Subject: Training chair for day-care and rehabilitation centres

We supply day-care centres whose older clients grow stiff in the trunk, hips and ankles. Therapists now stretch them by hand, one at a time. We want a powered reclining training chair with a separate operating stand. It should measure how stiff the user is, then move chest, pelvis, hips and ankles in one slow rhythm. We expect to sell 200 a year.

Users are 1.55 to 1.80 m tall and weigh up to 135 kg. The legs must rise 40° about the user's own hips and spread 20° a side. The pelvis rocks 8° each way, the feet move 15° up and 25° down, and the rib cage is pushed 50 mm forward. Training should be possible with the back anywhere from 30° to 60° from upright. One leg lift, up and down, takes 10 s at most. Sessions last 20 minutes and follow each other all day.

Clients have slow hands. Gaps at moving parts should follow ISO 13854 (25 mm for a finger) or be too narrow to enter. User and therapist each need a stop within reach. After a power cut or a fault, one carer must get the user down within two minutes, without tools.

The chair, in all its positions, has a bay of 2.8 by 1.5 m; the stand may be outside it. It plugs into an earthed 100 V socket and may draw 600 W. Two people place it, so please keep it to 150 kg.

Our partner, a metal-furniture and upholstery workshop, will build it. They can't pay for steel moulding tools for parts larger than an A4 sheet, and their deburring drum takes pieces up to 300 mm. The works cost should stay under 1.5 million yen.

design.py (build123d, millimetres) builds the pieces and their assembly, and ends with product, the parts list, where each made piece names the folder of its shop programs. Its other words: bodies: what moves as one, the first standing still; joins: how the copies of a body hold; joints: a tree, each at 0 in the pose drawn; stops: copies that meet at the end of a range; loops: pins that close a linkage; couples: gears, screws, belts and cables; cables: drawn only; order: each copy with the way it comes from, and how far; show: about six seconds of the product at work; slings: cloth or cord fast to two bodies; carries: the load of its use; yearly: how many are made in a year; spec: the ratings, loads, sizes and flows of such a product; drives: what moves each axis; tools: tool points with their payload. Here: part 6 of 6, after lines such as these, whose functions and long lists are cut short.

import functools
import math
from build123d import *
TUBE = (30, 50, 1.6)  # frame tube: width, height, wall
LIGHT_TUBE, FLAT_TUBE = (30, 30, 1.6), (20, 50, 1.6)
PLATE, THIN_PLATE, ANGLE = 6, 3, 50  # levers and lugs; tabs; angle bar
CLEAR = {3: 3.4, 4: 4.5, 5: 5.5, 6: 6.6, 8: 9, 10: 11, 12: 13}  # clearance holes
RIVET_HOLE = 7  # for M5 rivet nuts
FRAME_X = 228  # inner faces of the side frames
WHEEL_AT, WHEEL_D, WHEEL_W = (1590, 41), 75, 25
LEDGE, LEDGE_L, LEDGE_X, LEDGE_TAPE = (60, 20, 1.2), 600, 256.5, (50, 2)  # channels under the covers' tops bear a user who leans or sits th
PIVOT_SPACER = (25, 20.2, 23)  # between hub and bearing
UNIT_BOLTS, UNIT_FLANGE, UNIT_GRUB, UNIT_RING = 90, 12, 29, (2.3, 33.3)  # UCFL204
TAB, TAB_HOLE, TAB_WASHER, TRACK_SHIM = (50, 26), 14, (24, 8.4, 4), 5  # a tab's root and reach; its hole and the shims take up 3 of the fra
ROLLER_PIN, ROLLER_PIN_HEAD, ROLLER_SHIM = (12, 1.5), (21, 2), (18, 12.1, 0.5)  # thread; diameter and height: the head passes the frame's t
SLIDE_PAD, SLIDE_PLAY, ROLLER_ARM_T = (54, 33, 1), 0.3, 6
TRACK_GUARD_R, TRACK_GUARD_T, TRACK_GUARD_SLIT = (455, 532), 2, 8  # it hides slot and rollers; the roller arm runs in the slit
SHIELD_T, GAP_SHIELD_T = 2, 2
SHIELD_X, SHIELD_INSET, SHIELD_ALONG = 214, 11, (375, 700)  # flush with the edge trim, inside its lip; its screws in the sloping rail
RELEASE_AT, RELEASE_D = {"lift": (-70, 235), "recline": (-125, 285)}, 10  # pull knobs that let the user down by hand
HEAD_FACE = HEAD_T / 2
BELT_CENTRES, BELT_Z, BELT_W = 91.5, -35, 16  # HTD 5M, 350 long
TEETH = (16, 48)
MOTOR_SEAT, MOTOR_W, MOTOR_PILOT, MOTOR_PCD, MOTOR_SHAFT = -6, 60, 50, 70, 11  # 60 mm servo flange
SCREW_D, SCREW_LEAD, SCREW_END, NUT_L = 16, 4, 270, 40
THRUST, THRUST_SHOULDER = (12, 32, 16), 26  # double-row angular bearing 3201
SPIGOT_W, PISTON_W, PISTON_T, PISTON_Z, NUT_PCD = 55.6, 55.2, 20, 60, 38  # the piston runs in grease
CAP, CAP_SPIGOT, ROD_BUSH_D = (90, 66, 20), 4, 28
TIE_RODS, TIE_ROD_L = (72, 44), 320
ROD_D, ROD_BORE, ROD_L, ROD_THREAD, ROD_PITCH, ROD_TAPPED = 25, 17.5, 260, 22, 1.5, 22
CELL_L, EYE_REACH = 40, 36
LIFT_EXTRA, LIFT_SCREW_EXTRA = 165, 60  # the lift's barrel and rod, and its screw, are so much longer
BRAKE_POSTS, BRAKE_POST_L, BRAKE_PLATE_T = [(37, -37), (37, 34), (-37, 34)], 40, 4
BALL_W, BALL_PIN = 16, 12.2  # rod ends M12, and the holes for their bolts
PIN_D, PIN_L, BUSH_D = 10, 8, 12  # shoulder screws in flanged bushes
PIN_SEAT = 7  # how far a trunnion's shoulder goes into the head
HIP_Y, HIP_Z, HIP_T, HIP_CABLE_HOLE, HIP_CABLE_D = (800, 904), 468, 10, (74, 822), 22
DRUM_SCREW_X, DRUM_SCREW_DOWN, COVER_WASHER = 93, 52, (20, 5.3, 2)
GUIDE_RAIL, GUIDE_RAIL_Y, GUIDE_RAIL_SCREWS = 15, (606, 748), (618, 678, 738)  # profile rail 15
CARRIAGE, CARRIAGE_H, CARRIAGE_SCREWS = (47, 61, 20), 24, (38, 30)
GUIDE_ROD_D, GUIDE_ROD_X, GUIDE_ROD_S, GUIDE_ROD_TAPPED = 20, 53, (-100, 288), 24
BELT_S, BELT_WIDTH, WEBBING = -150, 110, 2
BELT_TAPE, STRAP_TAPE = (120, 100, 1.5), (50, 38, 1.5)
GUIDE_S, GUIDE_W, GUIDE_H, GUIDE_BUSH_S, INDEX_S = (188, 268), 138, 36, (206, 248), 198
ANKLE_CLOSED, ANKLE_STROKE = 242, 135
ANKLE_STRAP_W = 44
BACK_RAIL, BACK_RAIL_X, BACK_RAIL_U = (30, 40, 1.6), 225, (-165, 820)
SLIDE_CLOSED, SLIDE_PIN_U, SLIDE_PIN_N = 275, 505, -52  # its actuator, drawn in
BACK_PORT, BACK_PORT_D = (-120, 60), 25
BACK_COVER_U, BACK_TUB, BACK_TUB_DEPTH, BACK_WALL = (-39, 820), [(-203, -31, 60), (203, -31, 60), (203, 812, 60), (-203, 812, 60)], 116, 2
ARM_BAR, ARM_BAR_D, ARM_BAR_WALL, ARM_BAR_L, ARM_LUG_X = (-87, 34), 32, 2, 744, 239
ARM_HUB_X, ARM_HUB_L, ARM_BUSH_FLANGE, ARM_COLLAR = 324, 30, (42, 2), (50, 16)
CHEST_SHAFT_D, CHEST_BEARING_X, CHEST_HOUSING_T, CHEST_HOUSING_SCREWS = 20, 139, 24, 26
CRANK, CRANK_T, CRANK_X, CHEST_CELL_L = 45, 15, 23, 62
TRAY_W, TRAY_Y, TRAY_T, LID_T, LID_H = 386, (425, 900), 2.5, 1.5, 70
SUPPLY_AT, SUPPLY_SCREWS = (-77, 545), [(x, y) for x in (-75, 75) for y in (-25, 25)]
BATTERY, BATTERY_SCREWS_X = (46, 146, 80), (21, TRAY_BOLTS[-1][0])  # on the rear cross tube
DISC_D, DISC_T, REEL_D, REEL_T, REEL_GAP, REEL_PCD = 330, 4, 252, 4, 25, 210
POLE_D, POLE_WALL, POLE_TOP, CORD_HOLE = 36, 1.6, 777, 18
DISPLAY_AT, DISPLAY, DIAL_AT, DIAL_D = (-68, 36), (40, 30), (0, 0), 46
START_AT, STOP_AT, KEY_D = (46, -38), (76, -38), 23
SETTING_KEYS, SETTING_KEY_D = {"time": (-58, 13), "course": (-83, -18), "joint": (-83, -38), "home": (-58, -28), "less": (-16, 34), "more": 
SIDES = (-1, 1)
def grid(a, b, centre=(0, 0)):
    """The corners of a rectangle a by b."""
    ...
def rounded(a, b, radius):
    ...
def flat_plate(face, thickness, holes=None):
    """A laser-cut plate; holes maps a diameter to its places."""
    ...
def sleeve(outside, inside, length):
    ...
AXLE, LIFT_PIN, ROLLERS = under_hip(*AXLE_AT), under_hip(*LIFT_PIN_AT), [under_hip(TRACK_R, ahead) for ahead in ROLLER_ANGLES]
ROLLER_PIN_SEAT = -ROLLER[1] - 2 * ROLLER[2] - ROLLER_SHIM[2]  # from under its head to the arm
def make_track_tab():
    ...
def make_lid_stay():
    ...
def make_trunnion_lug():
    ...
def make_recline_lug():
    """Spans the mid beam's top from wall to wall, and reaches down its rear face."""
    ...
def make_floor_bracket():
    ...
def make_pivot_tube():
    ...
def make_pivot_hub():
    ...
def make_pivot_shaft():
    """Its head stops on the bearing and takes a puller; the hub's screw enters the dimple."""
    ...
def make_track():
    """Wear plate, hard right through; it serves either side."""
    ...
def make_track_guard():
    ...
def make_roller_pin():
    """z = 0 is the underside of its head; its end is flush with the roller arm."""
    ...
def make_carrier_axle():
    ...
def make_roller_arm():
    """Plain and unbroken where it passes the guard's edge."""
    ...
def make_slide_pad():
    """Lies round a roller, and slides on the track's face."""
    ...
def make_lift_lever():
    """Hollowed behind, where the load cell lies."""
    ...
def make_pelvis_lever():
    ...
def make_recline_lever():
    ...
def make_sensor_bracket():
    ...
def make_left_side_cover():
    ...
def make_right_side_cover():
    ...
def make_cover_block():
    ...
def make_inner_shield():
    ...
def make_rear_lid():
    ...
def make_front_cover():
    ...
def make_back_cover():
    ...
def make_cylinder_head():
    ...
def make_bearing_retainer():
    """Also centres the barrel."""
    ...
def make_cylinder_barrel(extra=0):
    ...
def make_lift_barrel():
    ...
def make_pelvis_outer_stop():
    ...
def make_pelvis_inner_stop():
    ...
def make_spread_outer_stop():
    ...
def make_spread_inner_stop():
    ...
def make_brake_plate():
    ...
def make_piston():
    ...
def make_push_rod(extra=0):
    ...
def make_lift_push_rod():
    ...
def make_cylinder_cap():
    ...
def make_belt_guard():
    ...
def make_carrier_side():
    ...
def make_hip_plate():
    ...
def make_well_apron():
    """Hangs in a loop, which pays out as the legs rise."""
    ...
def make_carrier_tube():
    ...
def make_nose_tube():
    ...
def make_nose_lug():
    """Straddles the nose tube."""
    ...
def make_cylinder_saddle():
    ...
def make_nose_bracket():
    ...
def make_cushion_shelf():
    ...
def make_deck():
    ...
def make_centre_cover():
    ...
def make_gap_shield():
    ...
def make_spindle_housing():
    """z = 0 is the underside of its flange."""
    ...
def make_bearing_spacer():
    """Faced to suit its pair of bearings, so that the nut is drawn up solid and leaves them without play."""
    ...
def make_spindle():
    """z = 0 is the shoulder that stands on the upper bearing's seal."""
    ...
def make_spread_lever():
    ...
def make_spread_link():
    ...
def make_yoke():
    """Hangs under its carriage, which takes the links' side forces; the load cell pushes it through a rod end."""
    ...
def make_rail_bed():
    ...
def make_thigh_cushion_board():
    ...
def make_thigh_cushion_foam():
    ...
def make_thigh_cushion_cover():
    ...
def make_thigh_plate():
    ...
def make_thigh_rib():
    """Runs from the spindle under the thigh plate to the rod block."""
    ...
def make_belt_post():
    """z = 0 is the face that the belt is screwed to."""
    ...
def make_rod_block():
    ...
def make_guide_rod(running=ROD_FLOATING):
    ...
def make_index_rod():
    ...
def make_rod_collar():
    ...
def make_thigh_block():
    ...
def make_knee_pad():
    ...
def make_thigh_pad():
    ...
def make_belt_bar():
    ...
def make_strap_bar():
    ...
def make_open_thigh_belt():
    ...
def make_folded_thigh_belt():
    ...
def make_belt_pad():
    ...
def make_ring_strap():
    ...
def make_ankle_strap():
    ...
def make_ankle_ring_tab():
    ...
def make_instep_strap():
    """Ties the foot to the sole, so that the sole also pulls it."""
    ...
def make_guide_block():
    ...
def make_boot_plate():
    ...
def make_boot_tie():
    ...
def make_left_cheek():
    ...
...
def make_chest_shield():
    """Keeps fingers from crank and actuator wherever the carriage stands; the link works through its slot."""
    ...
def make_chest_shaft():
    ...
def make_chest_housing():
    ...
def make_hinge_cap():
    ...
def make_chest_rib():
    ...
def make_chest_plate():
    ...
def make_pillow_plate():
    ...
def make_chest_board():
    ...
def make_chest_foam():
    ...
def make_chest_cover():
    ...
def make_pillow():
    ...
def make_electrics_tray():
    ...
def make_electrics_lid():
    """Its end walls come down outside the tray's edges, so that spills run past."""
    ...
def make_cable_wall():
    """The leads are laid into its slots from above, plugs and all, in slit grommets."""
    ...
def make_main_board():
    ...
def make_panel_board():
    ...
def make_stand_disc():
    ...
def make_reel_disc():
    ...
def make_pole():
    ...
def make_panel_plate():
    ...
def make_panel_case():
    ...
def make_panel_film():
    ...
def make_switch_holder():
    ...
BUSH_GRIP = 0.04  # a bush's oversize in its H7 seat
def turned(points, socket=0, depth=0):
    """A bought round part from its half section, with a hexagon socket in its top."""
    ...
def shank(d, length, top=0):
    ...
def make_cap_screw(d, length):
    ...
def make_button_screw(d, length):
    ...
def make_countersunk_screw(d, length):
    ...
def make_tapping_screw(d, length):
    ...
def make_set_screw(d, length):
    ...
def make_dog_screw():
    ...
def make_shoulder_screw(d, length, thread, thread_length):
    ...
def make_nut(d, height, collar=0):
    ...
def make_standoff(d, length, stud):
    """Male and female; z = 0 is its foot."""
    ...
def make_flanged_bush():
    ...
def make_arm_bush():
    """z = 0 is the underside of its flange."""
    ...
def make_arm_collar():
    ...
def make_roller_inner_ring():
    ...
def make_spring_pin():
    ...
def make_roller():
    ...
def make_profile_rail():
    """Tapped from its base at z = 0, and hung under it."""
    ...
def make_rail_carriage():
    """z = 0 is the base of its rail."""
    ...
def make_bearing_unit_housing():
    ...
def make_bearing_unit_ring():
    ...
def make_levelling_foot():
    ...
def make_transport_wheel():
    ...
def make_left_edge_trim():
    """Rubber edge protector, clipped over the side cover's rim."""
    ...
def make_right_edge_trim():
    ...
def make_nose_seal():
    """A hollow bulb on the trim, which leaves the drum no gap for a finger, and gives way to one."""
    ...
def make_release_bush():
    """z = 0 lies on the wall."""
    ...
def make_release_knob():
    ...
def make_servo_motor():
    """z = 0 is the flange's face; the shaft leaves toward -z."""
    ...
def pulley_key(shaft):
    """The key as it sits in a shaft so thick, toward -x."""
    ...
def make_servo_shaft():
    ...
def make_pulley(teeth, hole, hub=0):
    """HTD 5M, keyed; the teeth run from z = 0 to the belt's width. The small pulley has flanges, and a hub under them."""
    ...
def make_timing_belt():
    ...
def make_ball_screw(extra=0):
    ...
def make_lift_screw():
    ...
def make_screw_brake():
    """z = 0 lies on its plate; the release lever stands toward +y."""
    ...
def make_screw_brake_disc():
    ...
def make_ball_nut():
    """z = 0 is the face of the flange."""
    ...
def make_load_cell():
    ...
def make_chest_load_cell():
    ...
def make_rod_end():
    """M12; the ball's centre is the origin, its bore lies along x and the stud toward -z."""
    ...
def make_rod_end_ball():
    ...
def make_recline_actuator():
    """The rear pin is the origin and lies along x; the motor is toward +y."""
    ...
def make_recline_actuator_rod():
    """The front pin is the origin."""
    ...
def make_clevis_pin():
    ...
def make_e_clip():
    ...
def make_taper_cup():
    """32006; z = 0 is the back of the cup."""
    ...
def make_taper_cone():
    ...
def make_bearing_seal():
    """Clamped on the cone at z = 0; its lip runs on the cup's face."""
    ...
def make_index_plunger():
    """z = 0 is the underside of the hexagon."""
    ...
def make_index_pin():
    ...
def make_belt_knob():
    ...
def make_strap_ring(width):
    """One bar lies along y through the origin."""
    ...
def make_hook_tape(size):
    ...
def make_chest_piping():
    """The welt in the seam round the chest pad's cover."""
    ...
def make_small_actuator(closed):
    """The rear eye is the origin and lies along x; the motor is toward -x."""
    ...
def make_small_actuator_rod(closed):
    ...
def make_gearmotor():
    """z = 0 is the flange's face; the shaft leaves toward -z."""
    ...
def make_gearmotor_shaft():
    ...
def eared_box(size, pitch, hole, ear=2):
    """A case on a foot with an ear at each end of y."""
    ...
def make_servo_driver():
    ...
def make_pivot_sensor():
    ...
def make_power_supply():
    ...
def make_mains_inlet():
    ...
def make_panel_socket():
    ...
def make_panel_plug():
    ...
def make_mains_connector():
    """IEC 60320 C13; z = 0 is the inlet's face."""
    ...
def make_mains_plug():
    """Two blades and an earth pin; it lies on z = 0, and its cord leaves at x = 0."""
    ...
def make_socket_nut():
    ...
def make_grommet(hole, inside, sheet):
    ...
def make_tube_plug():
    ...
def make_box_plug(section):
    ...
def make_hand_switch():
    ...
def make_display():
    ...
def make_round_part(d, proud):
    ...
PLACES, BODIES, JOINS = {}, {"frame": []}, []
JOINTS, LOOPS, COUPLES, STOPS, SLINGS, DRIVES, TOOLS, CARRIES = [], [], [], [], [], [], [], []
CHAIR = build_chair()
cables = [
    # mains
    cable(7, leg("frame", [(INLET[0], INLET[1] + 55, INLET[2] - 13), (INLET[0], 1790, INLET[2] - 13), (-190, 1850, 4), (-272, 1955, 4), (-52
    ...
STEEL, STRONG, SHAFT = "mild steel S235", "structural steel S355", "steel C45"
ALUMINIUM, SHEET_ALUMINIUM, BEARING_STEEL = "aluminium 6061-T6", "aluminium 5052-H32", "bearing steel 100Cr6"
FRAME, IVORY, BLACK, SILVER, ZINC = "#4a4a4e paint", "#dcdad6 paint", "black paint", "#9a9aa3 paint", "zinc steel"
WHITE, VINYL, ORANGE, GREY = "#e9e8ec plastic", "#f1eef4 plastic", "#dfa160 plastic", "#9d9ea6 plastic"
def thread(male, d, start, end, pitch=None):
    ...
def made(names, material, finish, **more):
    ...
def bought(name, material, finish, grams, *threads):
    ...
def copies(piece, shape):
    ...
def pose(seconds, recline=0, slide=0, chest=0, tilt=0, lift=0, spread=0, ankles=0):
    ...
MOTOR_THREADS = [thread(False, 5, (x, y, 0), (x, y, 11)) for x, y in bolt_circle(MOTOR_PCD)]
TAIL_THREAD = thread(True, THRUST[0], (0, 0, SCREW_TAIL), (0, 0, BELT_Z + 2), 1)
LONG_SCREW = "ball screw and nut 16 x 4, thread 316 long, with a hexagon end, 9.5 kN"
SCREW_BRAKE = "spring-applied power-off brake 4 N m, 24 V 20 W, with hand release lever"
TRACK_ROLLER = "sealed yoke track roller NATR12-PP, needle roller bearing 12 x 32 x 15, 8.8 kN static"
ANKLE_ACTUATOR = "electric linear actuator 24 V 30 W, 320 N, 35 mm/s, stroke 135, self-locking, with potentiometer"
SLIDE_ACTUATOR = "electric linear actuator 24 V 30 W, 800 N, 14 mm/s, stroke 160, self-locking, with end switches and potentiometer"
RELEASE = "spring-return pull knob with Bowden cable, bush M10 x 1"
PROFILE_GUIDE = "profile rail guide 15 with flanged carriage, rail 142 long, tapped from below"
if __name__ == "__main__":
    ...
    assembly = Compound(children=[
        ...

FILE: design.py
        *copies("Track tab", make_track_tab()),  # Track tab
        *copies("Lid stay", make_lid_stay()),  # Lid stay
        *copies("Trunnion lug", make_trunnion_lug()),  # Trunnion lug
        *copies("Recline lug", make_recline_lug()),  # Recline lug
        *copies("Track", make_track()),  # Track
        *copies("Track guard", make_track_guard()),  # Track guard
        *copies("Roller pin", make_roller_pin()),  # Roller pin
        *copies("Carrier axle", make_carrier_axle()),  # Carrier axle
        *copies("Roller arm", make_roller_arm()),  # Roller arm
        *copies("Slide pad", make_slide_pad()),  # Slide pad
        *copies("Carrier side", make_carrier_side()),  # Carrier side
        *copies("Hip plate", make_hip_plate()),  # Hip plate
        *copies("Carrier tube", make_carrier_tube()),  # Carrier tube
        *copies("Nose tube", make_nose_tube()),  # Nose tube
        *copies("Nose lug", make_nose_lug()),  # Nose lug
        *copies("Cylinder saddle", make_cylinder_saddle()),  # Cylinder saddle
        *copies("Nose bracket", make_nose_bracket()),  # Nose bracket
        *copies("Cushion shelf", make_cushion_shelf()),  # Cushion shelf
        *copies("Rail bed", make_rail_bed()),  # Rail bed
        *copies("Seat side", make_seat_side()),  # Seat side
        *copies("Seat pan", make_seat_pan()),  # Seat pan
        *copies("Pelvis lever", make_pelvis_lever()),  # Pelvis lever
        *copies("Lift lever", make_lift_lever()),  # Lift lever
        *copies("Pivot tube", make_pivot_tube()),  # Pivot tube
        *copies("Pivot hub", make_pivot_hub()),  # Pivot hub
        *copies("Recline lever", make_recline_lever()),  # Recline lever
        *copies("Hinge plate", make_hinge_plate()),  # Hinge plate
        *copies("Hinge foot", make_hinge_foot()),  # Hinge foot
        *copies("Slide channel", make_slide_channel()),  # Slide channel
        *copies("Slide lug", make_slide_lug()),  # Slide lug
        *copies("Slide shoe", make_slide_shoe()),  # Slide shoe
        *copies("Side bar", make_side_bar()),  # Side bar
        *copies("Lower tube", make_lower_tube()),  # Lower tube
        *copies("Back rail", make_back_rail()),  # Back rail
        *copies("Back cross tube", make_back_cross_tube()),  # Back cross tube
        *copies("Hinge tube", make_hinge_tube()),  # Hinge tube
        *copies("Lumbar tube", make_lumbar_tube()),  # Lumbar tube
        *copies("Arm bar", make_arm_bar()),  # Arm bar
        *copies("Arm bar lug", make_arm_bar_lug()),  # Arm bar lug
        *copies("Arm web", make_arm_web()),  # Arm web
        *copies("Arm hub", make_arm_hub()),  # Arm hub
        *copies("Arm stop", make_arm_stop()),  # Arm stop
        *copies("Chest plate", make_chest_plate()),  # Chest plate
        *copies("Pillow plate", make_pillow_plate()),  # Pillow plate
        *copies("Floor bracket", make_floor_bracket()),  # Floor bracket
        *copies("Lumbar panel", make_lumbar_panel()),  # Lumbar panel
        *copies("Arm plate", make_arm_plate()),  # Arm plate
        *copies("Gearmotor web", make_gearmotor_web()),  # Gearmotor web
        *copies("Chest rib", make_chest_rib()),  # Chest rib
        *copies("Switch bracket", make_switch_bracket()),  # Switch bracket
        *copies("Rear lid", make_rear_lid()),  # Rear lid
        *copies("Chest shaft", make_chest_shaft()),  # Chest shaft
        *copies("Sole plate", make_sole_plate()),  # Sole plate
        *copies("Heel lever", make_heel_lever()),  # Heel lever
        *copies("Thigh plate", make_thigh_plate()),  # Thigh plate
        *copies("Thigh rib", make_thigh_rib()),  # Thigh rib
        *copies("Belt post", make_belt_post()),  # Belt post
        *copies("Belt bar", make_belt_bar()),  # Belt bar
        *copies("Strap bar", make_strap_bar()),  # Strap bar
        *copies("Spindle", make_spindle()),  # Spindle
        *copies("Spread lever", make_spread_lever()),  # Spread lever
        *copies("Sensor bracket", make_sensor_bracket()),  # Sensor bracket
        *copies("Bearing retainer", make_bearing_retainer()),  # Bearing retainer
        *copies("Spindle housing", make_spindle_housing()),  # Spindle housing
        *copies("Bearing spacer", make_bearing_spacer()),  # Bearing spacer
        *copies("Spread link", make_spread_link()),  # Spread link
        *copies("Yoke", make_yoke()),  # Yoke
        *copies("Crank", make_crank()),  # Crank
        *copies("Deck", make_deck()),  # Deck
        *copies("Stand disc", make_stand_disc()),  # Stand disc
        *copies("Reel disc", make_reel_disc()),  # Reel disc
        *copies("Pole", make_pole()),  # Pole
        *copies("Panel plate", make_panel_plate()),  # Panel plate
        *copies("Electrics tray", make_electrics_tray()),  # Electrics tray
        *copies("Electrics lid", make_electrics_lid()),  # Electrics lid
        *copies("Cable wall", make_cable_wall()),  # Cable wall
        *copies("Cylinder barrel", make_cylinder_barrel()),  # Cylinder barrel
        *copies("Lift barrel", make_lift_barrel()),  # Lift barrel
        *copies("Pelvis outer stop", make_pelvis_outer_stop()),  # Pelvis outer stop
        *copies("Pelvis inner stop", make_pelvis_inner_stop()),  # Pelvis inner stop
        *copies("Spread outer stop", make_spread_outer_stop()),  # Spread outer stop
        *copies("Spread inner stop", make_spread_inner_stop()),  # Spread inner stop
        *copies("Brake plate", make_brake_plate()),  # Brake plate
        *copies("Pivot shaft", make_pivot_shaft()),  # Pivot shaft
        *copies("Guide rod", make_guide_rod()),  # Guide rod
        *copies("Index rod", make_index_rod()),  # Index rod
        *copies("Push rod", make_push_rod()),  # Push rod
        *copies("Lift push rod", make_lift_push_rod()),  # Lift push rod
        *copies("Piston", make_piston()),  # Piston
        *copies("Cylinder head", make_cylinder_head()),  # Cylinder head
        *copies("Cylinder cap", make_cylinder_cap()),  # Cylinder cap
        *copies("Rod block", make_rod_block()),  # Rod block
        *copies("Guide block", make_guide_block()),  # Guide block
        *copies("Boot tie", make_boot_tie()),  # Boot tie
        *copies("Calf tray", make_calf_tray()),  # Calf tray
        *copies("Ankle lug", make_ankle_lug()),  # Ankle lug
        *copies("Boot plate", make_boot_plate()),  # Boot plate
        *copies("Chest housing", make_chest_housing()),  # Chest housing
        *copies("Centre cover", make_centre_cover()),  # Centre cover
        *copies("Left side cover", make_left_side_cover()),  # Left side cover
        *copies("Right side cover", make_right_side_cover()),  # Right side cover
        *copies("Front cover", make_front_cover()),  # Front cover
        *copies("Back cover", make_back_cover()),  # Back cover
        *copies("Cover block", make_cover_block()),  # Cover block
        *copies("Inner shield", make_inner_shield()),  # Inner shield
        *copies("Chest shield", make_chest_shield()),  # Chest shield
        *copies("Belt guard", make_belt_guard()),  # Belt guard
        *copies("Panel case", make_panel_case()),  # Panel case
        *copies("Switch holder", make_switch_holder()),  # Switch holder
        *copies("Panel film", make_panel_film()),  # Panel film
        *copies("Rod collar", make_rod_collar()),  # Rod collar
        *copies("Hinge cap", make_hinge_cap()),  # Hinge cap
        *copies("Gap shield", make_gap_shield()),  # Gap shield
        *copies("Seat board", make_seat_board()),  # Seat board
        *copies("Back board", make_back_board()),  # Back board
        *copies("Armrest board", make_armrest_board()),  # Armrest board
        *copies("Chest board", make_chest_board()),  # Chest board
        *copies("Thigh cushion board", make_thigh_cushion_board()),  # Thigh cushion board
        *copies("Seat foam", make_seat_foam()),  # Seat foam
        *copies("Back foam", make_back_foam()),  # Back foam
        *copies("Armrest foam", make_armrest_foam()),  # Armrest foam
        *copies("Chest foam", make_chest_foam()),  # Chest foam
        *copies("Thigh cushion foam", make_thigh_cushion_foam()),  # Thigh cushion foam
        *copies("Seat cover", make_seat_cover()),  # Seat cover
        *copies("Back cushion cover", make_back_cushion_cover()),  # Back cushion cover
        *copies("Armrest cover", make_armrest_cover()),  # Armrest cover
        *copies("Chest cover", make_chest_cover()),  # Chest cover
        *copies("Lumbar apron", make_lumbar_apron()),  # Lumbar apron
        *copies("Well apron", make_well_apron()),  # Well apron
        *copies("Thigh cushion cover", make_thigh_cushion_cover()),  # Thigh cushion cover
        *copies("Thigh block", make_thigh_block()),  # Thigh block
        *copies("Left cheek", make_left_cheek()),  # Left cheek
        *copies("Right cheek", make_right_cheek()),  # Right cheek
        *copies("Knee pad", make_knee_pad()),  # Knee pad
        *copies("Thigh pad", make_thigh_pad()),  # Thigh pad
        *copies("Calf pad", make_calf_pad()),  # Calf pad
        *copies("Sole pad", make_sole_pad()),  # Sole pad
        *copies("Pillow", make_pillow()),  # Pillow
        *copies("Belt pad", make_belt_pad()),  # Belt pad
        *copies("Open thigh belt", make_open_thigh_belt()),  # Open thigh belt
        *copies("Folded thigh belt", make_folded_thigh_belt()),  # Folded thigh belt
        *copies("Ring strap", make_ring_strap()),  # Ring strap
        *copies("Ankle strap", make_ankle_strap()),  # Ankle strap
        *copies("Ankle ring tab", make_ankle_ring_tab()),  # Ankle ring tab
        *copies("Instep strap", make_instep_strap()),  # Instep strap
        *copies("Foot liner", make_foot_liner()),  # Foot liner
        *copies("Main board", make_main_board()),  # Main board
        *copies("Panel board", make_panel_board()),  # Panel board
        *copies("Cap screw M4x40", make_cap_screw(4, 40)),  # Cap screw M4x40
        *copies("Cap screw M5x10", make_cap_screw(5, 10)),  # Cap screw M5x10
        *copies("Cap screw M5x12", make_cap_screw(5, 12)),  # Cap screw M5x12
        *copies("Cap screw M5x20", make_cap_screw(5, 20)),  # Cap screw M5x20
        *copies("Cap screw M5x25", make_cap_screw(5, 25)),  # Cap screw M5x25
        *copies("Cap screw M6x16", make_cap_screw(6, 16)),  # Cap screw M6x16
        *copies("Cap screw M6x25", make_cap_screw(6, 25)),  # Cap screw M6x25
        *copies("Cap screw M8x20", make_cap_screw(8, 20)),  # Cap screw M8x20
        *copies("Cap screw M8x25", make_cap_screw(8, 25)),  # Cap screw M8x25
        *copies("Cap screw M10x30", make_cap_screw(10, 30)),  # Cap screw M10x30
        *copies("Cap screw M12x45", make_cap_screw(12, 45)),  # Cap screw M12x45
        *copies("Button screw M3x6", make_button_screw(3, 6)),  # Button screw M3x6
        *copies("Button screw M3x10", make_button_screw(3, 10)),  # Button screw M3x10
        *copies("Button screw M4x8", make_button_screw(4, 8)),  # Button screw M4x8
        *copies("Button screw M5x12", make_button_screw(5, 12)),  # Button screw M5x12
        *copies("Button screw M5x16", make_button_screw(5, 16)),  # Button screw M5x16
        *copies("Button screw M5x25", make_button_screw(5, 25)),  # Button screw M5x25
        *copies("Button screw M8x25", make_button_screw(8, 25)),  # Button screw M8x25
        *copies("Cover screw M5x12", make_button_screw(5, 12)),  # Cover screw M5x12
        *copies("Deck screw M5x12", make_button_screw(5, 12)),  # Deck screw M5x12
        *copies("Cover washer", sleeve(*COVER_WASHER)),  # Cover washer
        *copies("Countersunk screw M5x12", make_countersunk_screw(5, 12)),  # Countersunk screw M5x12
        *copies("Countersunk screw M6x16", make_countersunk_screw(6, 16)),  # Countersunk screw M6x16
        *copies("Tapping screw 4.8x16", make_tapping_screw(4.8, 16)),  # Tapping screw 4.8x16
        *copies("Tapping screw 4.8x13", make_tapping_screw(4.8, 13)),  # Tapping screw 4.8x13
        *copies("Tapping screw 4.2x9.5", make_tapping_screw(4.2, 9.5)),  # Tapping screw 4.2x9.5
        *copies("Tapping screw 2.9x9.5", make_tapping_screw(2.9, 9.5)),  # Tapping screw 2.9x9.5
        *copies("Set screw M5x5", make_set_screw(5, 5)),  # Set screw M5x5
        *copies("Set screw M6x6", make_set_screw(6, 6)),  # Set screw M6x6
        *copies("Set screw M8x10", make_set_screw(8, 10)),  # Set screw M8x10
        *copies("Dog screw M8x12", make_dog_screw()),  # Dog screw M8x12

        *copies("Shoulder screw 10x8", make_shoulder_screw(PIN_D, PIN_L, 8, 10)),  # Shoulder screw 10x8
        *copies("Shoulder screw 10x15", make_shoulder_screw(PIN_D, PIN_L + PIN_SEAT, 8, 12)),  # Shoulder screw 10x15
        *copies("Crank pin", make_cap_screw(12, 45)),  # Crank pin
        *copies("Yoke pin", make_cap_screw(12, 30)),  # Yoke pin
        *copies("Shoulder screw 12x26", make_shoulder_screw(12, WHEEL_W + 1, 10, 12)),  # Shoulder screw 12x26
        *copies("Rivet nut M5", turned([(2.5, 0), (2.5, -10), (RIVET_HOLE / 2, -10), (RIVET_HOLE / 2, 0)])),  # Rivet nut M5
        *copies("Nut M3", make_nut(3, 2.4)),  # Nut M3
        *copies("Nut M4", make_nut(4, 3.2)),  # Nut M4
        *copies("Thin nut M8", make_nut(8, 4)),  # Thin nut M8
        *copies("Lock nut M6", make_nut(6, 5.2, 1.8)),  # Lock nut M6
        *copies("Lock nut M10", make_nut(10, 8.4, 3)),  # Lock nut M10
        *copies("Lock nut M3", make_nut(3, 2.4, 1.6)),  # Lock nut M3
        *copies("Thin nut M12", make_nut(12, 6)),  # Thin nut M12
        *copies("Lock nut M12", make_nut(12, 10.8, 3.6)),  # Lock nut M12
        *copies("Lock nut M16", make_nut(16, 14.8, 4.8)),  # Lock nut M16
        *copies("Washer M16", sleeve(30, 17, 3)),  # Washer M16
        *copies("End washer", sleeve(24, 8.4, 2)),  # End washer
        *copies("Washer M8", sleeve(16, 8.4, 1.6)),  # Washer M8
        *copies("Washer M12", sleeve(24, 13, 2.5)),  # Washer M12
        *copies("Strap washer", sleeve(15, 5.3, 1.2)),  # Strap washer
        *copies("Plunger nut", make_nut(12, 6)),  # Plunger nut
        *copies("Tie rod M6", turned(shank(6, TIE_ROD_L) + [(0, 0)])),  # Tie rod M6
        *copies("Lift tie rod M6", turned(shank(6, TIE_ROD_L + LIFT_EXTRA) + [(0, 0)])),  # Lift tie rod M6
        *copies("Standoff M3x10", make_standoff(3, 10, 6)),  # Standoff M3x10
        *copies("Standoff M5x20", make_standoff(5, 20, 8)),  # Standoff M5x20
        *copies("Standoff M5x25", make_standoff(5, 25, REEL_T)),  # Standoff M5x25
        *copies("Standoff M5x40", make_standoff(5, BRAKE_POST_L, 8)),  # Standoff M5x40
        *copies("Crank spacer", sleeve(18, 12.5, CRANK_X - BALL_W / 2)),  # Crank spacer
        *copies("Pivot spacer", sleeve(*PIVOT_SPACER)),  # Pivot spacer
        *copies("Pulley spacer", sleeve(18, THRUST[0] + 0.1, HEAD_FACE - THRUST[2] - BELT_Z - BELT_W)),  # Pulley spacer
        *copies("Pulley key", pulley_key(THRUST[0])),  # Pulley key
        *copies("Clevis pin", make_clevis_pin()),  # Clevis pin
        *copies("E-clip", make_e_clip()),  # E-clip
        *copies("Pivot bush", make_flanged_bush()),  # Pivot bush
        *copies("Rod bush", sleeve(ROD_BUSH_D + BUSH_GRIP, ROD_D, CAP[2])),  # Rod bush
        *copies("Guide bush", sleeve(GUIDE_ROD_D + 3 + BUSH_GRIP, GUIDE_ROD_D + 0.02, 20)),  # Guide bush
        *copies("Arm bush", make_arm_bush()),  # Arm bush
        *copies("Arm collar", make_arm_collar()),  # Arm collar
        *copies("Roller inner ring", make_roller_inner_ring()),  # Roller inner ring
        *copies("Roller shim", sleeve(*ROLLER_SHIM)),  # Roller shim
        *copies("Track shims", sleeve(*TAB_WASHER[:2], TRACK_SHIM)),  # Track shims
        *copies("Tab washer", sleeve(*TAB_WASHER)),  # Tab washer
        *copies("Spring pin", make_spring_pin()),  # Spring pin
        *copies("Guard spacer", sleeve(10, 5.3, TRACK_GUARD_SLIT)),  # Guard spacer
        *copies("Shield spacer", sleeve(12, 5.3, FRAME_X - SHIELD_X - SHIELD_T)),  # Shield spacer
        *copies("Roller", make_roller()),  # Roller
        *copies("Profile rail", make_profile_rail()),  # Profile rail
        *copies("Rail carriage", make_rail_carriage()),  # Rail carriage
        *copies("Bearing unit", make_bearing_unit_housing()),  # Bearing unit
        *copies("Bearing unit inner ring", make_bearing_unit_ring()),  # Bearing unit inner ring
        *copies("Thrust bearing outer ring", sleeve(THRUST[1], 19.1, THRUST[2])),  # Thrust bearing outer ring
        *copies("Thrust bearing inner ring", sleeve(19, THRUST[0], THRUST[2])),  # Thrust bearing inner ring
        *copies("Hinge bearing outer ring", sleeve(32, 20.5, 9)),  # Hinge bearing outer ring
        *copies("Hinge bearing inner ring", sleeve(20.4, 15, 9)),  # Hinge bearing inner ring
        *copies("Taper bearing cup", make_taper_cup()),  # Taper bearing cup
        *copies("Taper bearing cone", make_taper_cone()),  # Taper bearing cone
        *copies("Bearing seal", make_bearing_seal()),  # Bearing seal
        *copies("Ball screw", make_ball_screw()),  # Ball screw
        *copies("Ball nut", make_ball_nut()),  # Ball nut
        *copies("Lift screw", make_lift_screw()),  # Lift screw
        *copies("Lift ball nut", make_ball_nut()),  # Lift ball nut
        *copies("Screw brake", make_screw_brake()),  # Screw brake
        *copies("Screw brake disc", make_screw_brake_disc()),  # Screw brake disc
        *copies("Screw lock nut", make_nut(12, 7)),  # Screw lock nut
        *copies("Servo motor 100 W", make_servo_motor()),  # Servo motor 100 W
        *copies("Servo motor 100 W shaft", make_servo_shaft()),  # Servo motor 100 W shaft
        *copies("Servo motor 200 W", make_servo_motor()),  # Servo motor 200 W
        *copies("Servo motor 200 W shaft", make_servo_shaft()),  # Servo motor 200 W shaft
        *copies("Motor pulley", make_pulley(TEETH[0], MOTOR_SHAFT, 21)),  # Motor pulley
        *copies("Screw pulley", make_pulley(TEETH[1], THRUST[0])),  # Screw pulley
        *copies("Timing belt", make_timing_belt()),  # Timing belt
        *copies("Load cell", make_load_cell()),  # Load cell
        *copies("Chest load cell", make_chest_load_cell()),  # Chest load cell
        *copies("Rod end", make_rod_end()),  # Rod end
        *copies("Rod end ball", make_rod_end_ball()),  # Rod end ball
        *copies("Recline actuator", make_recline_actuator()),  # Recline actuator
        *copies("Recline actuator rod", make_recline_actuator_rod()),  # Recline actuator rod
        *copies("Ankle actuator", make_small_actuator(ANKLE_CLOSED)),  # Ankle actuator
        *copies("Ankle actuator rod", make_small_actuator_rod(ANKLE_CLOSED)),  # Ankle actuator rod
        *copies("Slide actuator", make_small_actuator(SLIDE_CLOSED)),  # Slide actuator
        *copies("Slide actuator rod", make_small_actuator_rod(SLIDE_CLOSED)),  # Slide actuator rod
        *copies("Chest gearmotor", make_gearmotor()),  # Chest gearmotor
        *copies("Chest gearmotor shaft", make_gearmotor_shaft()),  # Chest gearmotor shaft
        *copies("Index plunger", make_index_plunger()),  # Index plunger
        *copies("Index pin", make_index_pin()),  # Index pin
        *copies("Belt knob", make_belt_knob()),  # Belt knob
        *copies("Belt ring", make_strap_ring(BELT_WIDTH)),  # Belt ring
        *copies("Ankle ring", make_strap_ring(ANKLE_STRAP_W)),  # Ankle ring
        *copies("Belt hook tape", make_hook_tape(BELT_TAPE)),  # Belt hook tape
        *copies("Strap hook tape", make_hook_tape(STRAP_TAPE)),  # Strap hook tape
        *copies("Chest piping", make_chest_piping()),  # Chest piping
        *copies("Levelling foot", make_levelling_foot()),  # Levelling foot
        *copies("Transport wheel", make_transport_wheel()),  # Transport wheel
        *copies("Left edge trim", make_left_edge_trim()),  # Left edge trim
        *copies("Right edge trim", make_right_edge_trim()),  # Right edge trim
        *copies("Nose seal", make_nose_seal()),  # Nose seal
        *copies("Ledge tape", flat_plate(rounded(LEDGE_TAPE[0], LEDGE_L, 1), LEDGE_TAPE[1])),  # Ledge tape
        *copies("Release bush", make_release_bush()),  # Release bush
        *copies("Release knob", make_release_knob()),  # Release knob
        *copies("Release nut", make_nut(RELEASE_D, 5)),  # Release nut
        *copies("Tube plug", make_tube_plug()),  # Tube plug
        *copies("Rail plug", make_box_plug(TUBE)),  # Rail plug
        *copies("Back rail plug", make_box_plug(BACK_RAIL)),  # Back rail plug
        *copies("Light tube plug", make_box_plug(LIGHT_TUBE)),  # Light tube plug
        *copies("Back grommet", make_grommet(BACK_PORT_D, 20, BACK_WALL)),  # Back grommet
        *copies("Hip grommet", make_grommet(HIP_CABLE_D, 16, HIP_T)),  # Hip grommet
        *copies("Cord grommet", make_grommet(CORD_HOLE, 6, REEL_T)),  # Cord grommet
        *copies("Grommet", make_grommet(36, 28, LID_T)),  # Grommet
        *copies("Sensor magnet", turned([(0, 0), (3, 0), (3, 3), (0, 3)])),  # Sensor magnet
        *copies("Pivot sensor", make_pivot_sensor()),  # Pivot sensor
        *copies("Tilt sensor", make_pivot_sensor()),  # Tilt sensor
        *copies("Power supply", make_power_supply()),  # Power supply
        *copies("Battery pack", eared_box(BATTERY, BATTERY_SCREWS_X[1] - BATTERY_SCREWS_X[0], CLEAR[5])),  # Battery pack
        *copies("Mains filter", eared_box((45, 52, 29), 66, CLEAR[4])),  # Mains filter
        *copies("Shunt regulator", eared_box((36, 52, 29), 66, CLEAR[4])),  # Shunt regulator
        *copies("Contactor", eared_box((45, 54, 52), 66, CLEAR[4])),  # Contactor
        *copies("Safety relay", eared_box((45, 54, 30), 66, CLEAR[4])),  # Safety relay
        *copies("Servo driver", make_servo_driver()),  # Servo driver
        *copies("Earth terminal", sleeve(9, 4.3, 1)),  # Earth terminal
        *copies("Frame earth terminal", sleeve(10, 5.3, 1)),  # Frame earth terminal
        *copies("Mains inlet", make_mains_inlet()),  # Mains inlet
        *copies("Panel socket", make_panel_socket()),  # Panel socket
        *copies("Panel plug", make_panel_plug()),  # Panel plug
        *copies("Mains connector", make_mains_connector()),  # Mains connector
        *copies("Mains plug", make_mains_plug()),  # Mains plug
        *copies("Socket nut", make_socket_nut()),  # Socket nut
        *copies("Hand switch", make_hand_switch()),  # Hand switch
        *copies("Display", make_display()),  # Display
        *copies("Dial display", make_round_part(DIAL_D, 0)),  # Dial display
        *copies("Start key", make_round_part(KEY_D, 1)),  # Start key
        *copies("Stop button", make_round_part(KEY_D, 1)),  # Stop button
        *copies("Setting key", make_round_part(SETTING_KEY_D, 0.5)),  # Setting key
    ])

product = {
    "name": "Rehabilitation training chair robot",
    "yearly": 200,
    "pieces": {
        **made(["Floor rail", "Top rail", "Post", "Front post", "Slope rail", "Cross tube", "Mid beam", "Rear beam", "Pivot plate", "Foot plate", "Wheel plate", "Cover bracket", "Loom strip", "Cover hook", "Ledge rail", "Short ledge strut", "Long ledge strut", "Track tab", "Lid stay", "Trunnion lug", "Recline lug", "Carrier side", "Hip plate", "Carrier tube", "Nose tube", "Nose lug", "Cylinder saddle", "Nose bracket", "Cushion shelf", "Rail bed", "Seat side", "Seat pan", "Pelvis lever", "Lift lever"], STEEL, FRAME),
        **made(["Carrier axle"], STRONG, FRAME),
        **made(["Roller arm"], STRONG, FRAME, threads=[thread(False, ROLLER_PIN[0], (*spot, 0), (*spot, ROLLER_ARM_T), ROLLER_PIN[1]) for spot in ROLLERS]),
        **made(["Track"], "wear steel 450 HB", "blackened steel"),
        **made(["Roller pin"], "alloy steel 42CrMo4", "blackened steel", threads=[thread(True, ROLLER_PIN[0], (0, 0, ROLLER_PIN_SEAT), (0, 0, ROLLER_PIN_SEAT - ROLLER_ARM_T), ROLLER_PIN[1])]),
        **made(["Slide pad"], "phenolic laminate", "brown plastic"),
        **made(["Slide shoe"], "acetal (POM)", "black plastic"),
        **made(["Pivot tube", "Pivot hub", "Recline lever", "Hinge plate", "Hinge foot", "Back rail", "Back cross tube", "Lower tube", "Hinge tube", "Side bar", "Slide lug", "Lumbar tube", "Arm bar", "Arm bar lug", "Arm web", "Arm hub", "Arm stop", "Chest plate", "Pillow plate"], STRONG, IVORY),
        **made(["Floor bracket", "Slide channel", "Lumbar panel", "Arm plate", "Gearmotor web", "Chest rib", "Switch bracket"], STEEL, IVORY),
        **made(["Rear lid"], SHEET_ALUMINIUM, IVORY),
        **made(["Chest shaft"], STEEL, IVORY, threads=[thread(True, 12, (0, 0, end * (CHEST_BEARING_X + 11.5)), (0, 0, end * (CHEST_BEARING_X + 28))) for end in SIDES]),
        **made(["Sole plate", "Heel lever"], STRONG, IVORY),
        **made(["Thigh plate", "Thigh rib", "Belt post", "Spindle", "Spread lever"], STRONG, ZINC),
        **made(["Bearing spacer"], STEEL, "blackened steel"),
        **made(["Sensor bracket", "Bearing retainer", "Spread link", "Yoke", "Crank", "Brake plate", "Belt bar", "Strap bar"], STEEL, ZINC),
        **made(["Deck", "Track guard"], SHEET_ALUMINIUM, BLACK),
        **made(["Stand disc", "Reel disc", "Pole"], STEEL, SILVER),
        **made(["Panel plate"], STRONG, SILVER),
        **made(["Electrics tray", "Electrics lid", "Cable wall"], SHEET_ALUMINIUM, "aluminium"),
        **made(["Cylinder barrel", "Lift barrel", "Pelvis outer stop", "Pelvis inner stop", "Spread outer stop", "Spread inner stop"], "aluminium 6063-T6", "aluminium"),
        **made(["Pivot shaft"], SHAFT, ZINC),
        **made(["Guide rod", "Index rod"], SHAFT, "chrome"),
        **made(["Push rod", "Lift push rod"], SHAFT, "chrome", threads=[thread(True, ROD_THREAD, (0, 0, 1), (0, 0, PISTON_T - 3), ROD_PITCH)]),
        **made(["Piston"], ALUMINIUM, "aluminium", threads=[thread(False, ROD_THREAD, (0, 0, 0), (0, 0, PISTON_T), ROD_PITCH)]),
        **made(["Cylinder head"], ALUMINIUM, "aluminium", threads=[thread(False, 6, (x, y, HEAD_FACE - 16), (x, y, HEAD_FACE)) for x, y in grid(*TIE_RODS)]),
        **made(["Cylinder cap", "Spindle housing", "Rod block", "Guide block", "Boot tie", "Calf tray", "Ankle lug"], ALUMINIUM, "aluminium"),
        **made(["Boot plate"], ALUMINIUM, "aluminium", threads=[thread(False, 12, (INDEX_S, 0, 0), (INDEX_S, 0, PLATE), 1.5)]),
        **made(["Chest housing"], ALUMINIUM, BLACK),
        **made(["Centre cover"], SHEET_ALUMINIUM, "#e9e8ec paint"),
        **made(["Left side cover", "Right side cover", "Front cover", "Back cover", "Cover block"], "ABS", WHITE),
        **made(["Inner shield"], "ABS", "#3a3a3e plastic"),
        **made(["Chest shield"], "ABS", WHITE),
        **made(["Belt guard"], "ABS", "black plastic"),
        **made(["Panel case"], "ABS", "#a9a9b6 plastic"),
        **made(["Switch holder"], "ABS", WHITE),
        **made(["Panel film"], "PET", VINYL),
        **made(["Rod collar"], "ABS", "black plastic"),
        **made(["Hinge cap"], "acetal (POM)", "black plastic", threads=[thread(False, 12, (0, 0, 0), (0, 0, 24))]),
        **made(["Gap shield"], "rubber EPDM", "#55555a plastic"),
        **made(["Seat board", "Back board", "Armrest board"], "plywood", "#dfa160 paint"),
        **made(["Chest board", "Thigh cushion board"], "plywood", "birch"),
        **made(["Seat foam", "Back foam", "Armrest foam", "Chest foam", "Thigh cushion foam"], "foam", "#e6dfc4 plastic"),
        **made(["Seat cover", "Back cushion cover", "Armrest cover", "Chest cover", "Lumbar apron"], "leather", VINYL),
        **made(["Well apron"], "fabric", "#3a3a3e plastic"),
        **made(["Thigh cushion cover"], "fabric", "#cfd6b4 plastic"),
        **made(["Thigh block", "Left cheek", "Right cheek"], "foam", ORANGE),  # polyurethane with an integral skin
        **made(["Knee pad", "Thigh pad", "Calf pad", "Sole pad", "Pillow"], "foam", VINYL),  # polyurethane with an integral skin
        **made(["Belt pad"], "foam", GREY),
        **made(["Open thigh belt", "Folded thigh belt", "Ring strap", "Ankle strap", "Ankle ring tab", "Instep strap", "Foot liner"], "fabric", GREY),
        **made(["Main board", "Panel board"], "FR4", "green plastic"),
        "Cap screw M4x40": {"bought": "ISO4762 M4x40"},
        "Cap screw M5x10": {"bought": "ISO4762 M5x10"},
        "Cap screw M5x12": {"bought": "ISO4762 M5x12"},
        "Cap screw M5x20": {"bought": "ISO4762 M5x20"},
        "Cap screw M5x25": {"bought": "ISO4762 M5x25"},
        "Cap screw M6x16": {"bought": "ISO4762 M6x16"},
        "Cap screw M6x25": {"bought": "ISO4762 M6x25"},
        "Cap screw M8x20": {"bought": "ISO4762 M8x20"},
        "Cap screw M8x25": {"bought": "ISO4762 M8x25"},
        "Cap screw M10x30": {"bought": "ISO4762 M10x30"},
        "Cap screw M12x45": {"bought": "ISO4762 M12x45"},
        "Button screw M3x6": {"bought": "ISO7380 M3x6"},
        "Button screw M3x10": {"bought": "ISO7380 M3x10"},
        "Button screw M4x8": {"bought": "ISO7380 M4x8"},
        "Button screw M5x12": {"bought": "ISO7380 M5x12"},
        "Button screw M5x16": {"bought": "ISO7380 M5x16"},
        "Button screw M5x25": {"bought": "ISO7380 M5x25"},
        "Button screw M8x25": {"bought": "ISO7380 M8x25"},
        "Cover screw M5x12": {"bought": "ISO7380 M5x12", "finish": "white paint"},
        "Deck screw M5x12": {"bought": "ISO7380 M5x12", "finish": "black steel"},
        "Cover washer": bought("large nylon washer 5.3 x 20 x 2", "PA6", WHITE, 0.7),
        "Countersunk screw M5x12": {"bought": "ISO10642 M5x12"},
        "Countersunk screw M6x16": {"bought": "ISO10642 M6x16"},
        "Tapping screw 4.8x16": {"bought": "TAPPING 4.8x16"},
        "Tapping screw 4.8x13": {"bought": "TAPPING 4.8x13"},
        "Tapping screw 4.2x9.5": {"bought": "TAPPING 4.2x9.5"},
        "Tapping screw 2.9x9.5": {"bought": "TAPPING 2.9x9.5"},
        "Set screw M5x5": {"bought": "ISO4026 M5x5"},
        "Set screw M6x6": {"bought": "ISO4026 M6x6"},
        "Set screw M8x10": {"bought": "ISO4026 M8x10"},
        "Dog screw M8x12": bought("set screw with dog point ISO 4028 M8 x 12", "steel", "black steel", 3, thread(True, 8, (0, 0, 0), (0, 0, -7))),
        "Shoulder screw 10x8": bought("shoulder screw 10 x 8, M8, 12.9, with locking patch", "steel", "black steel", 19, thread(True, 8, (0, 0, -PIN_L), (0, 0, -PIN_L - 10))),
        "Shoulder screw 10x15": bought("shoulder screw 10 x 15, M8, 12.9, with locking patch", "steel", "black steel", 25, thread(True, 8, (0, 0, -15), (0, 0, -27))),
        "Crank pin": bought("cap screw ISO 4762 M12 x 45, 12.9, with locking patch", "steel", "black steel", 58, thread(True, 12, (0, 0, -9), (0, 0, -45))),
        "Yoke pin": bought("cap screw ISO 4762 M12 x 30, 12.9, with locking patch", "steel", "black steel", 45, thread(True, 12, (0, 0, 0), (0, 0, -30))),
        "Shoulder screw 12x26": bought("shoulder screw 12 x 26, M10, 12.9, with locking patch", "steel", "black steel", 45, thread(True, 10, (0, 0, -26), (0, 0, -38))),
        "Rivet nut M5": bought("blind rivet nut M5, flush head, grip 0.5 to 3", "steel", ZINC, 1.5, thread(False, 5, (0, 0, 0), (0, 0, -10))),
        "Nut M3": {"bought": "ISO4032 M3"},
        "Nut M4": {"bought": "ISO4032 M4"},
        "Thin nut M8": {"bought": "ISO4035 M8"},
        "Lock nut M6": {"bought": "ISO7040 M6"},
        "Lock nut M10": {"bought": "ISO7040 M10"},
        "Lock nut M3": {"bought": "ISO10511 M3"},
        "Thin nut M12": {"bought": "ISO4035 M12"},
        "Lock nut M12": {"bought": "ISO7040 M12"},
        "Lock nut M16": {"bought": "ISO7040 M16"},
        "Washer M16": {"bought": "ISO7089 M16"},
        "End washer": bought("large washer ISO 7093 M8", "steel", ZINC, 6),
        "Washer M8": {"bought": "ISO7089 M8"},
        "Washer M12": {"bought": "ISO7089 M12"},
        "Strap washer": bought("large washer ISO 7093 M5", "steel", ZINC, 1.5),
        "Plunger nut": bought("thin nut ISO 8675 M12 x 1.5", "steel", ZINC, 8, thread(False, 12, (0, 0, 0), (0, 0, 6), 1.5)),
        "Tie rod M6": {"bought": "ROD M6x320"},
        "Lift tie rod M6": {"bought": "ROD M6x485"},
        "Standoff M3x10": bought("hexagon standoff M3 x 10, male and female", "steel", ZINC, 2, thread(True, 3, (0, 0, 0), (0, 0, -6)), thread(False, 3, (0, 0, 10), (0, 0, 3.4))),
        "Standoff M5x20": bought("hexagon standoff M5 x 20, male and female", "steel", ZINC, 8, thread(True, 5, (0, 0, 0), (0, 0, -8)), thread(False, 5, (0, 0, 20), (0, 0, 9.0))),
        "Standoff M5x25": bought("hexagon standoff M5 x 25, male and female", "steel", ZINC, 9, thread(True, 5, (0, 0, 0), (0, 0, -REEL_T)), thread(False, 5, (0, 0, 25), (0, 0, 14.0))),
        "Standoff M5x40": bought("hexagon standoff M5 x 40, male and female", "steel", ZINC, 16, thread(True, 5, (0, 0, 0), (0, 0, -8)), thread(False, 5, (0, 0, 40), (0, 0, 29))),
        "Crank spacer": bought("spacer sleeve 12.5 x 18 x 15", "steel", ZINC, 15),
        "Pivot spacer": bought("spacer sleeve 20.2 x 25 x 23", "steel", ZINC, 30),
        "Pulley spacer": bought("spacer sleeve 12.1 x 18 x 17", "steel", "bright steel", 18),
        "Pulley key": bought("parallel key DIN 6885 B 4 x 4 x 12", "steel", "bright steel", 1.5),
        "Clevis pin": bought("clevis pin 10 x 35 with groove", "steel", ZINC, 29),
        "E-clip": {"bought": "DIN6799 8"},
        "Pivot bush": bought("flanged composite bush 10 x 12 x 7", "steel with PTFE lining", "bronze", 3),
        "Rod bush": bought("wrapped bush 25 x 28 x 20", "steel with PTFE lining", "bronze", 19),
        "Guide bush": bought("wrapped bush 20 x 23 x 20", "steel with PTFE lining", "bronze", 15),
        "Arm bush": bought("flanged polymer bush 32 x 36 x 32", "acetal (POM)", "black plastic", 10),
        "Arm collar": bought("set collar DIN 705 A 32", "steel", ZINC, 140, thread(False, 8, (ARM_BAR_D / 2, 0, ARM_COLLAR[1] / 2), (ARM_COLLAR[0] / 2, 0, ARM_COLLAR[1] / 2))),
        "Roller inner ring": bought(TRACK_ROLLER, BEARING_STEEL, "ground steel", 22),
        "Roller": bought(TRACK_ROLLER, BEARING_STEEL, "ground steel", 46),
        "Roller shim": bought("shim ring DIN 988 12 x 18 x 0.5", "steel", "bright steel", 0.55),
        "Track shims": bought("pack of slotted shims 8.4 x 24, 2 to 8 thick", "steel", ZINC, 15),
        "Tab washer": bought("thick washer 8.4 x 24 x 4, hardened", "steel", "black steel", 12),
        "Spring pin": bought("slotted spring pin ISO 8752 5 x 24, heavy duty, 17.54 kN", "spring steel", "black steel", 2.2),
        "Guard spacer": bought("round spacer M5 x 8, bore 5.3, outside 10", "aluminium", "aluminium", 1.2),
        "Shield spacer": bought("round spacer M5 x 12, bore 5.3, outside 12", "aluminium", "aluminium", 3),
        "Profile rail": bought(PROFILE_GUIDE, BEARING_STEEL, "ground steel", 205, *[thread(False, 5, (0, y, 0), (0, y, -10)) for y in GUIDE_RAIL_SCREWS]),
        "Rail carriage": bought(PROFILE_GUIDE, "steel", "ground steel", 170, *[thread(False, 5, (x, y, -CARRIAGE_H), (x, y, 11 - CARRIAGE_H)) for x, y in grid(*CARRIAGE_SCREWS)]),
        "Bearing unit": bought("two-bolt flange ball bearing UCFL204, bore 20", "cast iron", "green paint", 388),
        "Bearing unit inner ring": bought("two-bolt flange ball bearing UCFL204, bore 20", BEARING_STEEL, "bright steel", 72, thread(False, 6, (0, 10, UNIT_GRUB), (0, 14, UNIT_GRUB))),
        "Thrust bearing outer ring": bought("double-row angular contact ball bearing 3201-2RS, 12 x 32 x 16", BEARING_STEEL, "bright steel", 42),
        "Thrust bearing inner ring": bought("double-row angular contact ball bearing 3201-2RS, 12 x 32 x 16", BEARING_STEEL, "bright steel", 16),
        "Hinge bearing outer ring": {"bought": "BEARING 6002"},
        "Hinge bearing inner ring": {"bought": "BEARING 6002"},
        "Taper bearing cup": bought("taper roller bearing 32006, 30 x 55 x 17", BEARING_STEEL, "ground steel", 56),
        "Taper bearing cone": bought("taper roller bearing 32006, 30 x 55 x 17", BEARING_STEEL, "ground steel", 114),
        "Bearing seal": bought("steel sealing disc for taper roller bearing 32006, packed with grease", "steel", ZINC, 9),
        "Ball screw": bought("ball screw and nut 16 x 4, thread 256 long, 9.5 kN", BEARING_STEEL, "bright steel", 420, thread(True, SCREW_D, (0, 0, HEAD_FACE), (0, 0, SCREW_END), SCREW_LEAD), TAIL_THREAD),
        "Ball nut": bought("ball screw and nut 16 x 4, thread 256 long, 9.5 kN", BEARING_STEEL, "grey steel", 180, thread(False, SCREW_D, (0, 0, -NUT_L), (0, 0, 0), SCREW_LEAD)),
        "Lift screw": bought(LONG_SCREW, BEARING_STEEL, "bright steel", 550, thread(True, SCREW_D, (0, 0, HEAD_FACE), (0, 0, SCREW_END + LIFT_SCREW_EXTRA), SCREW_LEAD), TAIL_THREAD),
        "Lift ball nut": bought(LONG_SCREW, BEARING_STEEL, "grey steel", 180, thread(False, SCREW_D, (0, 0, -NUT_L), (0, 0, 0), SCREW_LEAD)),
        "Screw brake": bought(SCREW_BRAKE, "steel", "black steel", 760),
        "Screw brake disc": bought(SCREW_BRAKE, "steel", "grey steel", 70),
        "Screw lock nut": bought("thin hexagon lock nut M12 x 1", "steel", "black steel", 10, thread(False, 12, (0, 0, 0), (0, 0, 7), 1)),
        "Servo motor 100 W": bought("servo motor 24 V 100 W, 0.32 N m at 3000 rpm, 60 mm flange, keyed shaft, with multi-turn absolute encoder and power-off brake 1.3 N m", "aluminium and steel", BLACK, 940, *MOTOR_THREADS),
        "Servo motor 100 W shaft": bought("servo motor 24 V 100 W, 0.32 N m at 3000 rpm, 60 mm flange, keyed shaft, with multi-turn absolute encoder and power-off brake 1.3 N m", "steel", "bright steel", 60),
        "Servo motor 200 W": bought("servo motor 24 V 200 W, 0.64 N m at 3000 rpm, 60 mm flange, keyed shaft, with multi-turn absolute encoder", "aluminium and steel", BLACK, 940, *MOTOR_THREADS),
        "Servo motor 200 W shaft": bought("servo motor 24 V 200 W, 0.64 N m at 3000 rpm, 60 mm flange, keyed shaft, with multi-turn absolute encoder", "steel", "bright steel", 60),
        "Motor pulley": bought("timing pulley HTD 5M, 16 teeth, 15 mm belt, bore 11 with keyway", "aluminium", "aluminium", 24, thread(False, 5, (5.5, 0, -5), (10.5, 0, -5))),
        "Screw pulley": bought("timing pulley HTD 5M, 48 teeth, 15 mm belt, no flanges, bore 12 with keyway", "aluminium", "aluminium", 180),
        "Timing belt": bought("toothed belt HTD 5M, 350 x 15", "rubber", "black rubber", 20),
        "Load cell": bought("in-line load cell 5 kN with amplifier, 24 V, M20 and M12", "stainless steel", "stainless steel", 280, thread(True, 20, (0, 0, 0), (0, 0, -18)), thread(False, 12, (0, 0, CELL_L), (0, 0, CELL_L - 25))),
        "Chest load cell": bought("in-line load cell 1 kN with amplifier, 24 V, M12", "stainless steel", "stainless steel", 220, *[thread(False, 12, (0, 0, end * CHEST_CELL_L / 2), (0, 0, end * (CHEST_CELL_L / 2 - 22))) for end in SIDES]),
        "Rod end": bought("spherical rod end SA12T/K, stud M12, 19 kN", "zinc steel", ZINC, 59, thread(True, 12, (0, 0, -54), (0, 0, -21))),
        "Rod end ball": bought("spherical rod end SA12T/K, stud M12, 19 kN", BEARING_STEEL, "chrome", 26),
        "Recline actuator": bought("electric linear actuator 24 V, 6000 N, 5 mm/s, stroke 150, self-locking, with end switches, Hall encoder and hand release with lowering brake, 15 mm/s at most", "aluminium and steel", "aluminium", 1416),
        "Recline actuator rod": bought("electric linear actuator 24 V, 6000 N, 5 mm/s, stroke 150, self-locking, with end switches, Hall encoder and hand release with lowering brake, 15 mm/s at most", "stainless steel", "chrome", 564),
        "Ankle actuator": bought(ANKLE_ACTUATOR, "aluminium and steel", BLACK, 550),
        "Ankle actuator rod": bought(ANKLE_ACTUATOR, "stainless steel", "chrome", 135),
        "Slide actuator": bought(SLIDE_ACTUATOR, "aluminium and steel", BLACK, 580),
        "Slide actuator rod": bought(SLIDE_ACTUATOR, "stainless steel", "chrome", 155),
        "Chest gearmotor": bought("brushless servo motor 24 V 100 W with gearhead 100:1, 27 N m at 30 rpm, multi-turn absolute encoder and power-off brake 0.5 N m", "aluminium and steel", "aluminium", 2760),
        "Chest gearmotor shaft": bought("brushless servo motor 24 V 100 W with gearhead 100:1, 27 N m at 30 rpm, multi-turn absolute encoder and power-off brake 0.5 N m", "steel", "bright steel", 135),
        "Index plunger": bought("index plunger M12x1.5, pin 6, travel 6, no rest position", "zinc steel", "black steel", 16, thread(True, 12, (0, 0, -1), (0, 0, -20), 1.5)),
        "Index pin": bought("index plunger M12x1.5, pin 6, travel 6, no rest position", "steel pin with a PA6 knob", "black plastic", 16),
        "Belt knob": bought("star knob 32 with stud M8 x 20", "PA6 on steel", "black plastic", 22, thread(True, 8, (0, 0, 0), (0, 0, -20))),
        "Belt ring": bought("rectangular webbing ring 118, wire 4", "steel", "chrome", 29),
        "Ankle ring": bought("rectangular webbing ring 50, wire 4", "steel", "chrome", 15),
        "Belt hook tape": bought("sew-on hook tape 100, cut to 120", "fabric", GREY, 4),
        "Strap hook tape": bought("sew-on hook tape 38, cut to 50", "fabric", GREY, 0.7),
        "Chest piping": bought("vinyl upholstery piping 4, 1.7 m", "fabric", "#d5d2da plastic", 18),
        "Levelling foot": bought("machine foot 50 with stud M12, 450 kg", "zinc steel", "black plastic", 84, thread(True, 12, (0, 0, 28), (0, 0, 78))),
        "Transport wheel": bought("polyurethane wheel 75 x 25, bore 12", "PA6", "dark grey plastic", 110),
        "Left edge trim": bought("edge clip profile for 3 mm, 2.4 m", "rubber EPDM", "black rubber", 230),
        "Right edge trim": bought("edge clip profile for 3 mm, 2.4 m", "rubber EPDM", "black rubber", 230),
        "Nose seal": bought("self-adhesive hollow bulb seal 9.5 x 9, 0.35 m", "rubber EPDM", "black rubber", 18),
        "Ledge tape": bought("self-adhesive foam tape 50 x 3, 0.6 m, drawn squeezed", "foam", "black plastic", 12),
        "Release bush": bought(RELEASE, "steel", ZINC, 13, thread(True, RELEASE_D, (0, 0, 0), (0, 0, -14), 1)),
        "Release knob": bought(RELEASE, "PA6 on steel", "red plastic", 15),
        "Release nut": {"bought": "ISO4035 M10x1"},
        "Tube plug": bought("ribbed tube plug 32 x 2", "rubber", "grey rubber", 8),
        "Rail plug": bought("ribbed tube plug 50 x 30 x 1.6", "rubber", "grey rubber", 16),
        "Back rail plug": bought("ribbed tube plug 40 x 30 x 1.6", "rubber", "grey rubber", 13),
        "Light tube plug": bought("ribbed tube plug 30 x 30 x 1.6", "rubber", "grey rubber", 9),
        "Back grommet": bought("rubber grommet 20 for a hole of 25", "rubber", "black rubber", 2),
        "Hip grommet": bought("long rubber grommet 16 for a hole of 22", "rubber", "black rubber", 4),
        "Cord grommet": bought("split cord grip grommet 6 for a hole of 18", "rubber", "black rubber", 3),
        "Grommet": bought("slit rubber grommet 28 for a hole of 36", "rubber", "black rubber", 5),
        "Sensor magnet": bought("encoder magnet 6 x 3, diametrically magnetised", "magnet NdFeB", "chrome", 0.64),
        "Pivot sensor": bought("absolute magnetic angle encoder 12 bit, 5 V", "PBT", "black plastic", 20),
        "Tilt sensor": bought("inclinometer 90 degrees, 5 V, analogue output", "PBT", "black plastic", 20),

        "Power supply": bought("enclosed power supply 24 V 600 W, 25 A, 225 x 124 x 41, with terminal cover", "aluminium", "aluminium", 980, *[thread(False, 4, (x, y, 0), (x, y, 7)) for x, y in SUPPLY_SCREWS]),
        "Battery pack": bought("DC back-up unit 24 V 15 A, LiFePO4 2.5 Ah, with charger, protection, thermistor and fuse", "aluminium", "grey plastic", 900),
        "Mains filter": bought("medical mains filter 250 V 10 A", "tinned steel", ZINC, 110),
        "Shunt regulator": bought("shunt regulator 26.5 V with braking resistor, 50 W on a heat sink, 150 W peak", "aluminium", BLACK, 90),
        "Contactor": bought("safety contactor 30 A DC, two poles and a mirror contact, coil 24 V 2 W", "PBT", "grey plastic", 190),
        "Safety relay": bought("two-channel safety relay 24 V 2 W with monitored manual reset, two contacts 6 A", "PA6", "yellow plastic", 110),
        "Servo driver": bought("servo driver 24 V 10 A, 30 A peak, RS-485, with safe torque off, dynamic brake, and a brake output on its own supply", "aluminium", BLACK, 280),
        "Earth terminal": bought("toothed ring terminal M4 for the earth wire", "tinned brass", "tin", 0.45),
        "Frame earth terminal": bought("toothed ring terminal M5 for the earth wire", "tinned brass", "tin", 0.5),
        "Mains inlet": bought("power entry module IEC 60320 C14 with two-pole switch, two fuses T10A and insulating boot", "PA6", "black plastic", 30),
        "Panel socket": bought("circular panel socket GX16, 10 poles", "zinc", "nickel", 10, thread(True, 16, (0, 0, 0), (0, 0, -12), 1), thread(True, 16, (0, 0, 2), (0, 0, 9), 1)),
        "Panel plug": bought("circular cable plug GX16, 10 poles, keyed", "zinc", "nickel", 18, thread(False, 16, (0, 0, 3), (0, 0, 9), 1)),
        "Mains connector": bought("cord connector IEC 60320 C13, 10 A", "PVC", "black plastic", 30),
        "Mains plug": bought("earthed mains plug JIS C 8303, 125 V 15 A", "PVC", "black plastic", 30),
        "Socket nut": bought("panel nut M16 x 1", "brass", "nickel", 3, thread(False, 16, (0, 0, 0), (0, 0, 3), 1)),
        "Hand switch": bought("corded hand stop switch, two normally closed contacts, with magnet back", "ABS", WHITE, 70),
        "Display": bought("OLED display module 5 V 0.2 W, I2C, 40 x 30", "glass", "#1c261c plastic", 12),
        "Dial display": bought("round timer display module 5 V 0.4 W, I2C, 46 mm", "glass", "#2f6fd0 plastic", 20),
        "Start key": bought("board push button 23 mm, two normally open contacts", "PC", "#e9dfe6 plastic", 5),
        "Stop button": bought("board stop button 23 mm, two normally closed contacts, 24 V 1 A", "PC", "#f0a818 plastic", 5),
        "Setting key": bought("board push button 8 mm, normally open", "PC", "#b9b4d2 plastic", 1),
    },
    "bodies": BODIES,
    "joins": JOINS,
    "joints": JOINTS,
    "loops": LOOPS,
    "couples": COUPLES,
    "stops": STOPS,
    "slings": SLINGS,
    "drives": DRIVES,
    "tools": TOOLS,
    "carries": CARRIES,
    "cables": cables,
    "order": CHAIR.steps,
    "show": [
        pose(1.5, recline=14, slide=-155),
        pose(1.5, recline=14, slide=-155, lift=24, chest=13, tilt=8, ankles=18),
        pose(1.5, recline=14, slide=-155, lift=24, spread=16, chest=2, tilt=-6, ankles=-25),
        pose(1.5, recline=14, slide=-155, lift=2, chest=8, tilt=4, ankles=10),
        pose(1),
    ],
    "spec": {"grams": 150000, "volts": 100, "watts": 600},
}
